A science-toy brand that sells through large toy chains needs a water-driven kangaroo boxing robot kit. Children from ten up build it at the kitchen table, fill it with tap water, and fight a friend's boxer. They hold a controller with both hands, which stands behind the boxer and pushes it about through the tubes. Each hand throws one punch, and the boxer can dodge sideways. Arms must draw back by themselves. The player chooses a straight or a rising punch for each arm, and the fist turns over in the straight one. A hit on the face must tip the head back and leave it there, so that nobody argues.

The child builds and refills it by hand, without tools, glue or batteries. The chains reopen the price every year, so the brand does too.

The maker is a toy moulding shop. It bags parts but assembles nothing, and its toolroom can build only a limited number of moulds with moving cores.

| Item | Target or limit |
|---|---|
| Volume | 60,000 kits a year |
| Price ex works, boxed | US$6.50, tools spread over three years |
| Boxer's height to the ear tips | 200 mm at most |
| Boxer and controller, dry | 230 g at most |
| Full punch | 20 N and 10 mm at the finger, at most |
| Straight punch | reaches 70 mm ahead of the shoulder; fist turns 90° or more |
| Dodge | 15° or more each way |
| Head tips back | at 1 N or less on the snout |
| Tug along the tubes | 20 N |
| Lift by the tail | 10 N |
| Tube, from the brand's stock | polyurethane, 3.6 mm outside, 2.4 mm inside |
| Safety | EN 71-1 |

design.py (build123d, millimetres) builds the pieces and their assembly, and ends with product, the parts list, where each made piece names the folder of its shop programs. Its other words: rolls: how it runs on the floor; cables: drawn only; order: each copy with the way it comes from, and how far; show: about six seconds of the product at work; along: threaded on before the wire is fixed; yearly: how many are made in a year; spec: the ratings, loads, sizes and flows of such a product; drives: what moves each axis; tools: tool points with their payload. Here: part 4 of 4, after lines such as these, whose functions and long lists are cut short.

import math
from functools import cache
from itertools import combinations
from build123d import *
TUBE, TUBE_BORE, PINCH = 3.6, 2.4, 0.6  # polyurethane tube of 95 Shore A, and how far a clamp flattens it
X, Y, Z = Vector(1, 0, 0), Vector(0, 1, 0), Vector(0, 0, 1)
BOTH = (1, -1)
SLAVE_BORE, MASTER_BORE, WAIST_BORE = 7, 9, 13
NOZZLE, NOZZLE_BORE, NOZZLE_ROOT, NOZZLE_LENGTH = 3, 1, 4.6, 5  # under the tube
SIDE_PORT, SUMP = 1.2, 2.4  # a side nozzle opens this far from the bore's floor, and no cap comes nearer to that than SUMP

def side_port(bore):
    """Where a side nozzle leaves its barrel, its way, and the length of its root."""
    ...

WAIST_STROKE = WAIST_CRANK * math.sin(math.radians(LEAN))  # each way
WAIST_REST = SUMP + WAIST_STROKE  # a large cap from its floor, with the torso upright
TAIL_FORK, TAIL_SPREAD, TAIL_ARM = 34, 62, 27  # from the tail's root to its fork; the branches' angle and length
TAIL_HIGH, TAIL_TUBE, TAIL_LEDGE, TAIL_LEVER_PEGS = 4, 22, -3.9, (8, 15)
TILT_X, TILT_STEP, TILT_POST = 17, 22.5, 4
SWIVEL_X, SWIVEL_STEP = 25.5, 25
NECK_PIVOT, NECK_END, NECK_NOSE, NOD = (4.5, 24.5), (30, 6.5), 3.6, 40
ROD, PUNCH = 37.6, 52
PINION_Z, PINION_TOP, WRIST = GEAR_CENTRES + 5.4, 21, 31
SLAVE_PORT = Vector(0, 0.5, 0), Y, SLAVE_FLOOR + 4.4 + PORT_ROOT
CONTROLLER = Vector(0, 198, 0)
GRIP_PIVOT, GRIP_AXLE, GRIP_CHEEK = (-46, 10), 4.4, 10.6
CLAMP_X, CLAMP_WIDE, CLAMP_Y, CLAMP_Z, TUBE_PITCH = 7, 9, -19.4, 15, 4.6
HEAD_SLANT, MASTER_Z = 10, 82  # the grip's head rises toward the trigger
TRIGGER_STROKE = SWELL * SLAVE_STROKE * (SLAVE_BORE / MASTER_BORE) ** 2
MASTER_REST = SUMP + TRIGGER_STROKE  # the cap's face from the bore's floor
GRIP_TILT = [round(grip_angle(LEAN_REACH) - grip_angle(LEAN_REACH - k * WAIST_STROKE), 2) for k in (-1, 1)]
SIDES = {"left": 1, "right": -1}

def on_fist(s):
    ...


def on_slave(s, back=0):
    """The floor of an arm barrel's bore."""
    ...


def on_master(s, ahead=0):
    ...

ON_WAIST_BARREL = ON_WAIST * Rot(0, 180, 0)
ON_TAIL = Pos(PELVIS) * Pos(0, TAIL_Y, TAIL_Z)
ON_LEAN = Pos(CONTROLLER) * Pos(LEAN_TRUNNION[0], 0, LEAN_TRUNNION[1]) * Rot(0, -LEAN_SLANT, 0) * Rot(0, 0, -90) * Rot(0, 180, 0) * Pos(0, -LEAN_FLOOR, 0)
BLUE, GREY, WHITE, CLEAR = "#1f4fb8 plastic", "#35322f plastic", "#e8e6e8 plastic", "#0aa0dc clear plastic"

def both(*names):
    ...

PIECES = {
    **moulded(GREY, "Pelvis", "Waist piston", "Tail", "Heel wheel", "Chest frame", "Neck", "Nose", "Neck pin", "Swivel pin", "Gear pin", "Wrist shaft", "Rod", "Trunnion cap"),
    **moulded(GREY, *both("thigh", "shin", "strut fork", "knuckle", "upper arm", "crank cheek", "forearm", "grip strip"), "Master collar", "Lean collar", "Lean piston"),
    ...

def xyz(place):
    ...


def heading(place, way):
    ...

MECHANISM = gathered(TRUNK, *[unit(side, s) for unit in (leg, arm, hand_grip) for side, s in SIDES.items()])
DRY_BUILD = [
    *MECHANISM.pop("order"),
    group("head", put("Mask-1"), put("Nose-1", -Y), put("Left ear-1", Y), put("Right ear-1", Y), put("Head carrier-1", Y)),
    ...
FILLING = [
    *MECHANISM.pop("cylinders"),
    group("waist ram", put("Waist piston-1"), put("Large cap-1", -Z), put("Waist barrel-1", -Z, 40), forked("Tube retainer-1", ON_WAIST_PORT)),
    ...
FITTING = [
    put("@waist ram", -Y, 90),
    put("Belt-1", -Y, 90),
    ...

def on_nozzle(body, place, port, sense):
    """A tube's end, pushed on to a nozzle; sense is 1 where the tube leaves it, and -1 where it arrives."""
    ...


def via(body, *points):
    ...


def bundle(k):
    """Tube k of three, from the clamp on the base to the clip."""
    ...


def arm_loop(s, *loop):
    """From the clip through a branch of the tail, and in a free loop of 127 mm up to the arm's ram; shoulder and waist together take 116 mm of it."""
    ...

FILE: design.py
def circuit(master, slave, *way):
    """A tube, and the column of water in it from one cap to the other; master and slave are (piston, barrel, place, port, cap's distance from the floor)."""

    def end(piston, barrel, place, port, rest, sense):
        at, out, _ = port
        return [[piston, xyz(place * Pos(0, -rest, at.Z / 2)), heading(place, Y * sense)], [barrel, xyz(place * Pos(at + out / 2)), heading(place, out * sense)], on_nozzle(barrel, place, port, sense)]

    through = [*end(*master, 1), *way, *end(*slave, -1)[::-1]]
    return [{"d": TUBE, "finish": CLEAR, "through": through[2:-2]}, {"d": WATER, "finish": CLEAR, "through": through}]


def punch_circuit(side, s, in_grip, loop):
    master = f"{side} trigger", "stand" if s > 0 else "right grip", on_master(s), side_port(MASTER_BORE), MASTER_REST
    return circuit(master, (f"{side} piston", f"{side} barrel", on_slave(s), SLAVE_PORT, 0), *via("stand", *in_grip), *bundle(s), *arm_loop(s, *loop))


WATER = 0.8
CIRCUITS = [
    *punch_circuit("left", 1, [(39, 195, 34, 0, 0.1, -1), (25, 196, 17.5, -1, -0.1, -0.2)], [(37, 55, 70, 1, 0.3, 0.2), (45, 71, 78, -0.4, 1, 0.2), (34, 97, 98, -0.1, -0.1, 1)]),
    *punch_circuit("right", -1, [(-25, 194, 47.5, 1, 0, -0.6), (3, 192.8, 27.5, 0.2, 0, -1)], [(-42, 55, 68, -1, 0.4, 0.1), (-57, 81, 85, -0.2, 0.7, 1), (-49, 88, 113, 0.7, -0.7, 1)]),
    *circuit(
        ("lean piston", "lean barrel", ON_LEAN, side_port(WAIST_BORE), WAIST_REST),
        ("waist piston", "stand", ON_WAIST_BARREL, side_port(WAIST_BORE), WAIST_REST),
        *via("stand", (26, 202, 52, 1, 0, 0), (44, 201.5, 35, 0, 0, -1), (24, 201, 17, -1, 0, -0.1)),
        *bundle(0),
        *via("stand", (0, 86, 39, 0, -1, 0.3), (0, 70, 62, 0, 0, 1), (0, 70, 71, 0, 0, 1), (0, 57, 84, 0, -1, 0), (0, 44, 71, 0, 0, -1), (0, 44, 63, 0, 0, -1)),
    ),
]

FINGER, WRIST_PUSH, HARD = 15, 8, 2  # N on a trigger, N at the head of the right grip, and a hard push as a multiple of these
PRESSURE_PEAK = round(10 * HARD * FINGER / (math.pi * MASTER_BORE**2 / 4), 1)  # bar
RAM_FORCE = round(FINGER * (SLAVE_BORE / MASTER_BORE) ** 2, 1)
WAIST_PUSH = round(HARD * WRIST_PUSH * (MASTER_Z - GRIP_PIVOT[1]) * math.radians(GRIP_TILT[1]) / WAIST_STROKE, 1)  # what the waist's parts must bear
SUCTION = 0.6, 0.9  # bar that the water pulls with ease, and before it parts; the waist's weaker way, which rates it
WAIST_RATED, WAIST_PEAK = (round(bar / 10 * math.pi * WAIST_BORE**2 / 4, 1) for bar in SUCTION)
TUG, LIFT = 20, 10  # N along the tubes, and upward on the tail


def posture(seconds, left=0, right=0, grip=0, wide=0, **more):
    pulled = round(TRIGGER_STROKE - 0.05, 1)
    shoulders = {f"{side} {axis}": wide * angle for side in SIDES for axis, angle in (("tilt", 2 * TILT_STEP), ("swivel", SWIVEL_STEP))}
    return {"move": {"left trigger": left * pulled, "right trigger": right * pulled, "grip": round(grip * 0.98, 1), "nod": 0, "roll": 0, **shoulders, **more}, "seconds": seconds}


def flow(place, port, inside):
    """The passage from a barrel's chamber to the mouth of its nozzle."""
    at, way, root = port
    return {"of": "water", "bar": PRESSURE_PEAK, "in": xyz(place * Pos(0, -inside, at.Z / 2)), "out": xyz(place * Pos(at + way * (root + NOZZLE_LENGTH - 0.5))), "bore": WATER}


product = {
    "name": "Hydraulic kangaroo boxing robot toy",
    "yearly": 60000,
    "pieces": PIECES,
    **MECHANISM,
    "order": DRY_BUILD + FILLING + FITTING,
    # Ratings are pressure times area; an arm's spring and seals take 4.5 to 7.5 N of that, and the waist's seal and load 3 N.
    "drives": [
        *[{"joint": f"{side} ram", "by": [f"{side.title()} arm barrel-1", f"Arm piston-{n}"], "rated": RAM_FORCE, "peak": HARD * RAM_FORCE, "speed": 70} for n, side in enumerate(SIDES, 1)],
        {"joint": "waist ram", "by": ["Waist barrel-1", "Waist piston-1"], "rated": WAIST_RATED, "peak": WAIST_PEAK, "speed": 20},
    ],
    "tools": [{"on": f"{side.title()} glove thumb half-1", "at": xyz(on_fist(s) * Pos(0, 4, WRIST + 23)), "payload_kg": 0} for side, s in SIDES.items()],
    "rolls": {"along": [0, -1, 0], "wheels": [[f"{side} {name}", MECHANISM["bodies"][f"{side} {name}"][0]] for side in SIDES for name in ("wheel", "toe roller", "heel roller")]},
    # There are no electrics, rails or boards. Three closed water circuits, each one tube, carry the drives:
    #   left trigger (bore 9) to left ram (bore 7), and right trigger to right ram, at 2.4 bar; springs return them
    #   right grip (bore 13) to waist ram (bore 13), at 0.2 bar of pressure or suction; against a load it pushes with 3.1 bar and pulls with 0.9 at most
    "cables": CIRCUITS,
    "show": [
        posture(0.7, roll=30),
        posture(0.4, right=1, roll=30),
        posture(0.5, left=1, roll=30),
        posture(0.7, right=1, grip=GRIP_TILT[1], roll=30),
        posture(0.9, left=1, grip=GRIP_TILT[0], roll=30),
        posture(0.5, roll=30),
        posture(0.7, wide=1, roll=30),
        posture(0.4, left=1, right=1, wide=1, roll=30),
        posture(0.7, wide=1, nod=NOD),
        posture(0.7),
    ],
    "spec": {
        "size": [None, None, 180],
        "grams": 190,
        "work": [{"drive": f"{side} trigger", "by": "finger", "out": f"{side} punch", "travel": PUNCH - 1, "newtons": 20} for side in SIDES],
        "flows": [*[flow(on_master(s), side_port(MASTER_BORE), SUMP / 2) for s in BOTH], *[flow(on_slave(s), SLAVE_PORT, -0.3) for s in BOTH], *[flow(place, side_port(WAIST_BORE), SUMP / 2) for place in (ON_LEAN, ON_WAIST_BARREL)]],
        "loads": [
            *[{"in": f"{name}-1", "bar": PRESSURE_PEAK} for name in (*both("master barrel", "arm barrel"), "Waist barrel", "Lean barrel")],
            {"joint": "waist ram", "newtons": WAIST_PUSH},
            {"on": "Clamp seat-1", "newtons": TUG, "way": list(-Y), "at": xyz(CONTROLLER + Vector(CLAMP_X, CLAMP_Y, CLAMP_Z - TUBE / 2))},
            {"on": "Tail-1", "newtons": LIFT, "way": list(Z), "at": xyz(ON_TAIL * Pos(0, TAIL_FORK + TAIL_TUBE * math.cos(math.radians(TAIL_SPREAD)), 0))},
        ],
    },
}
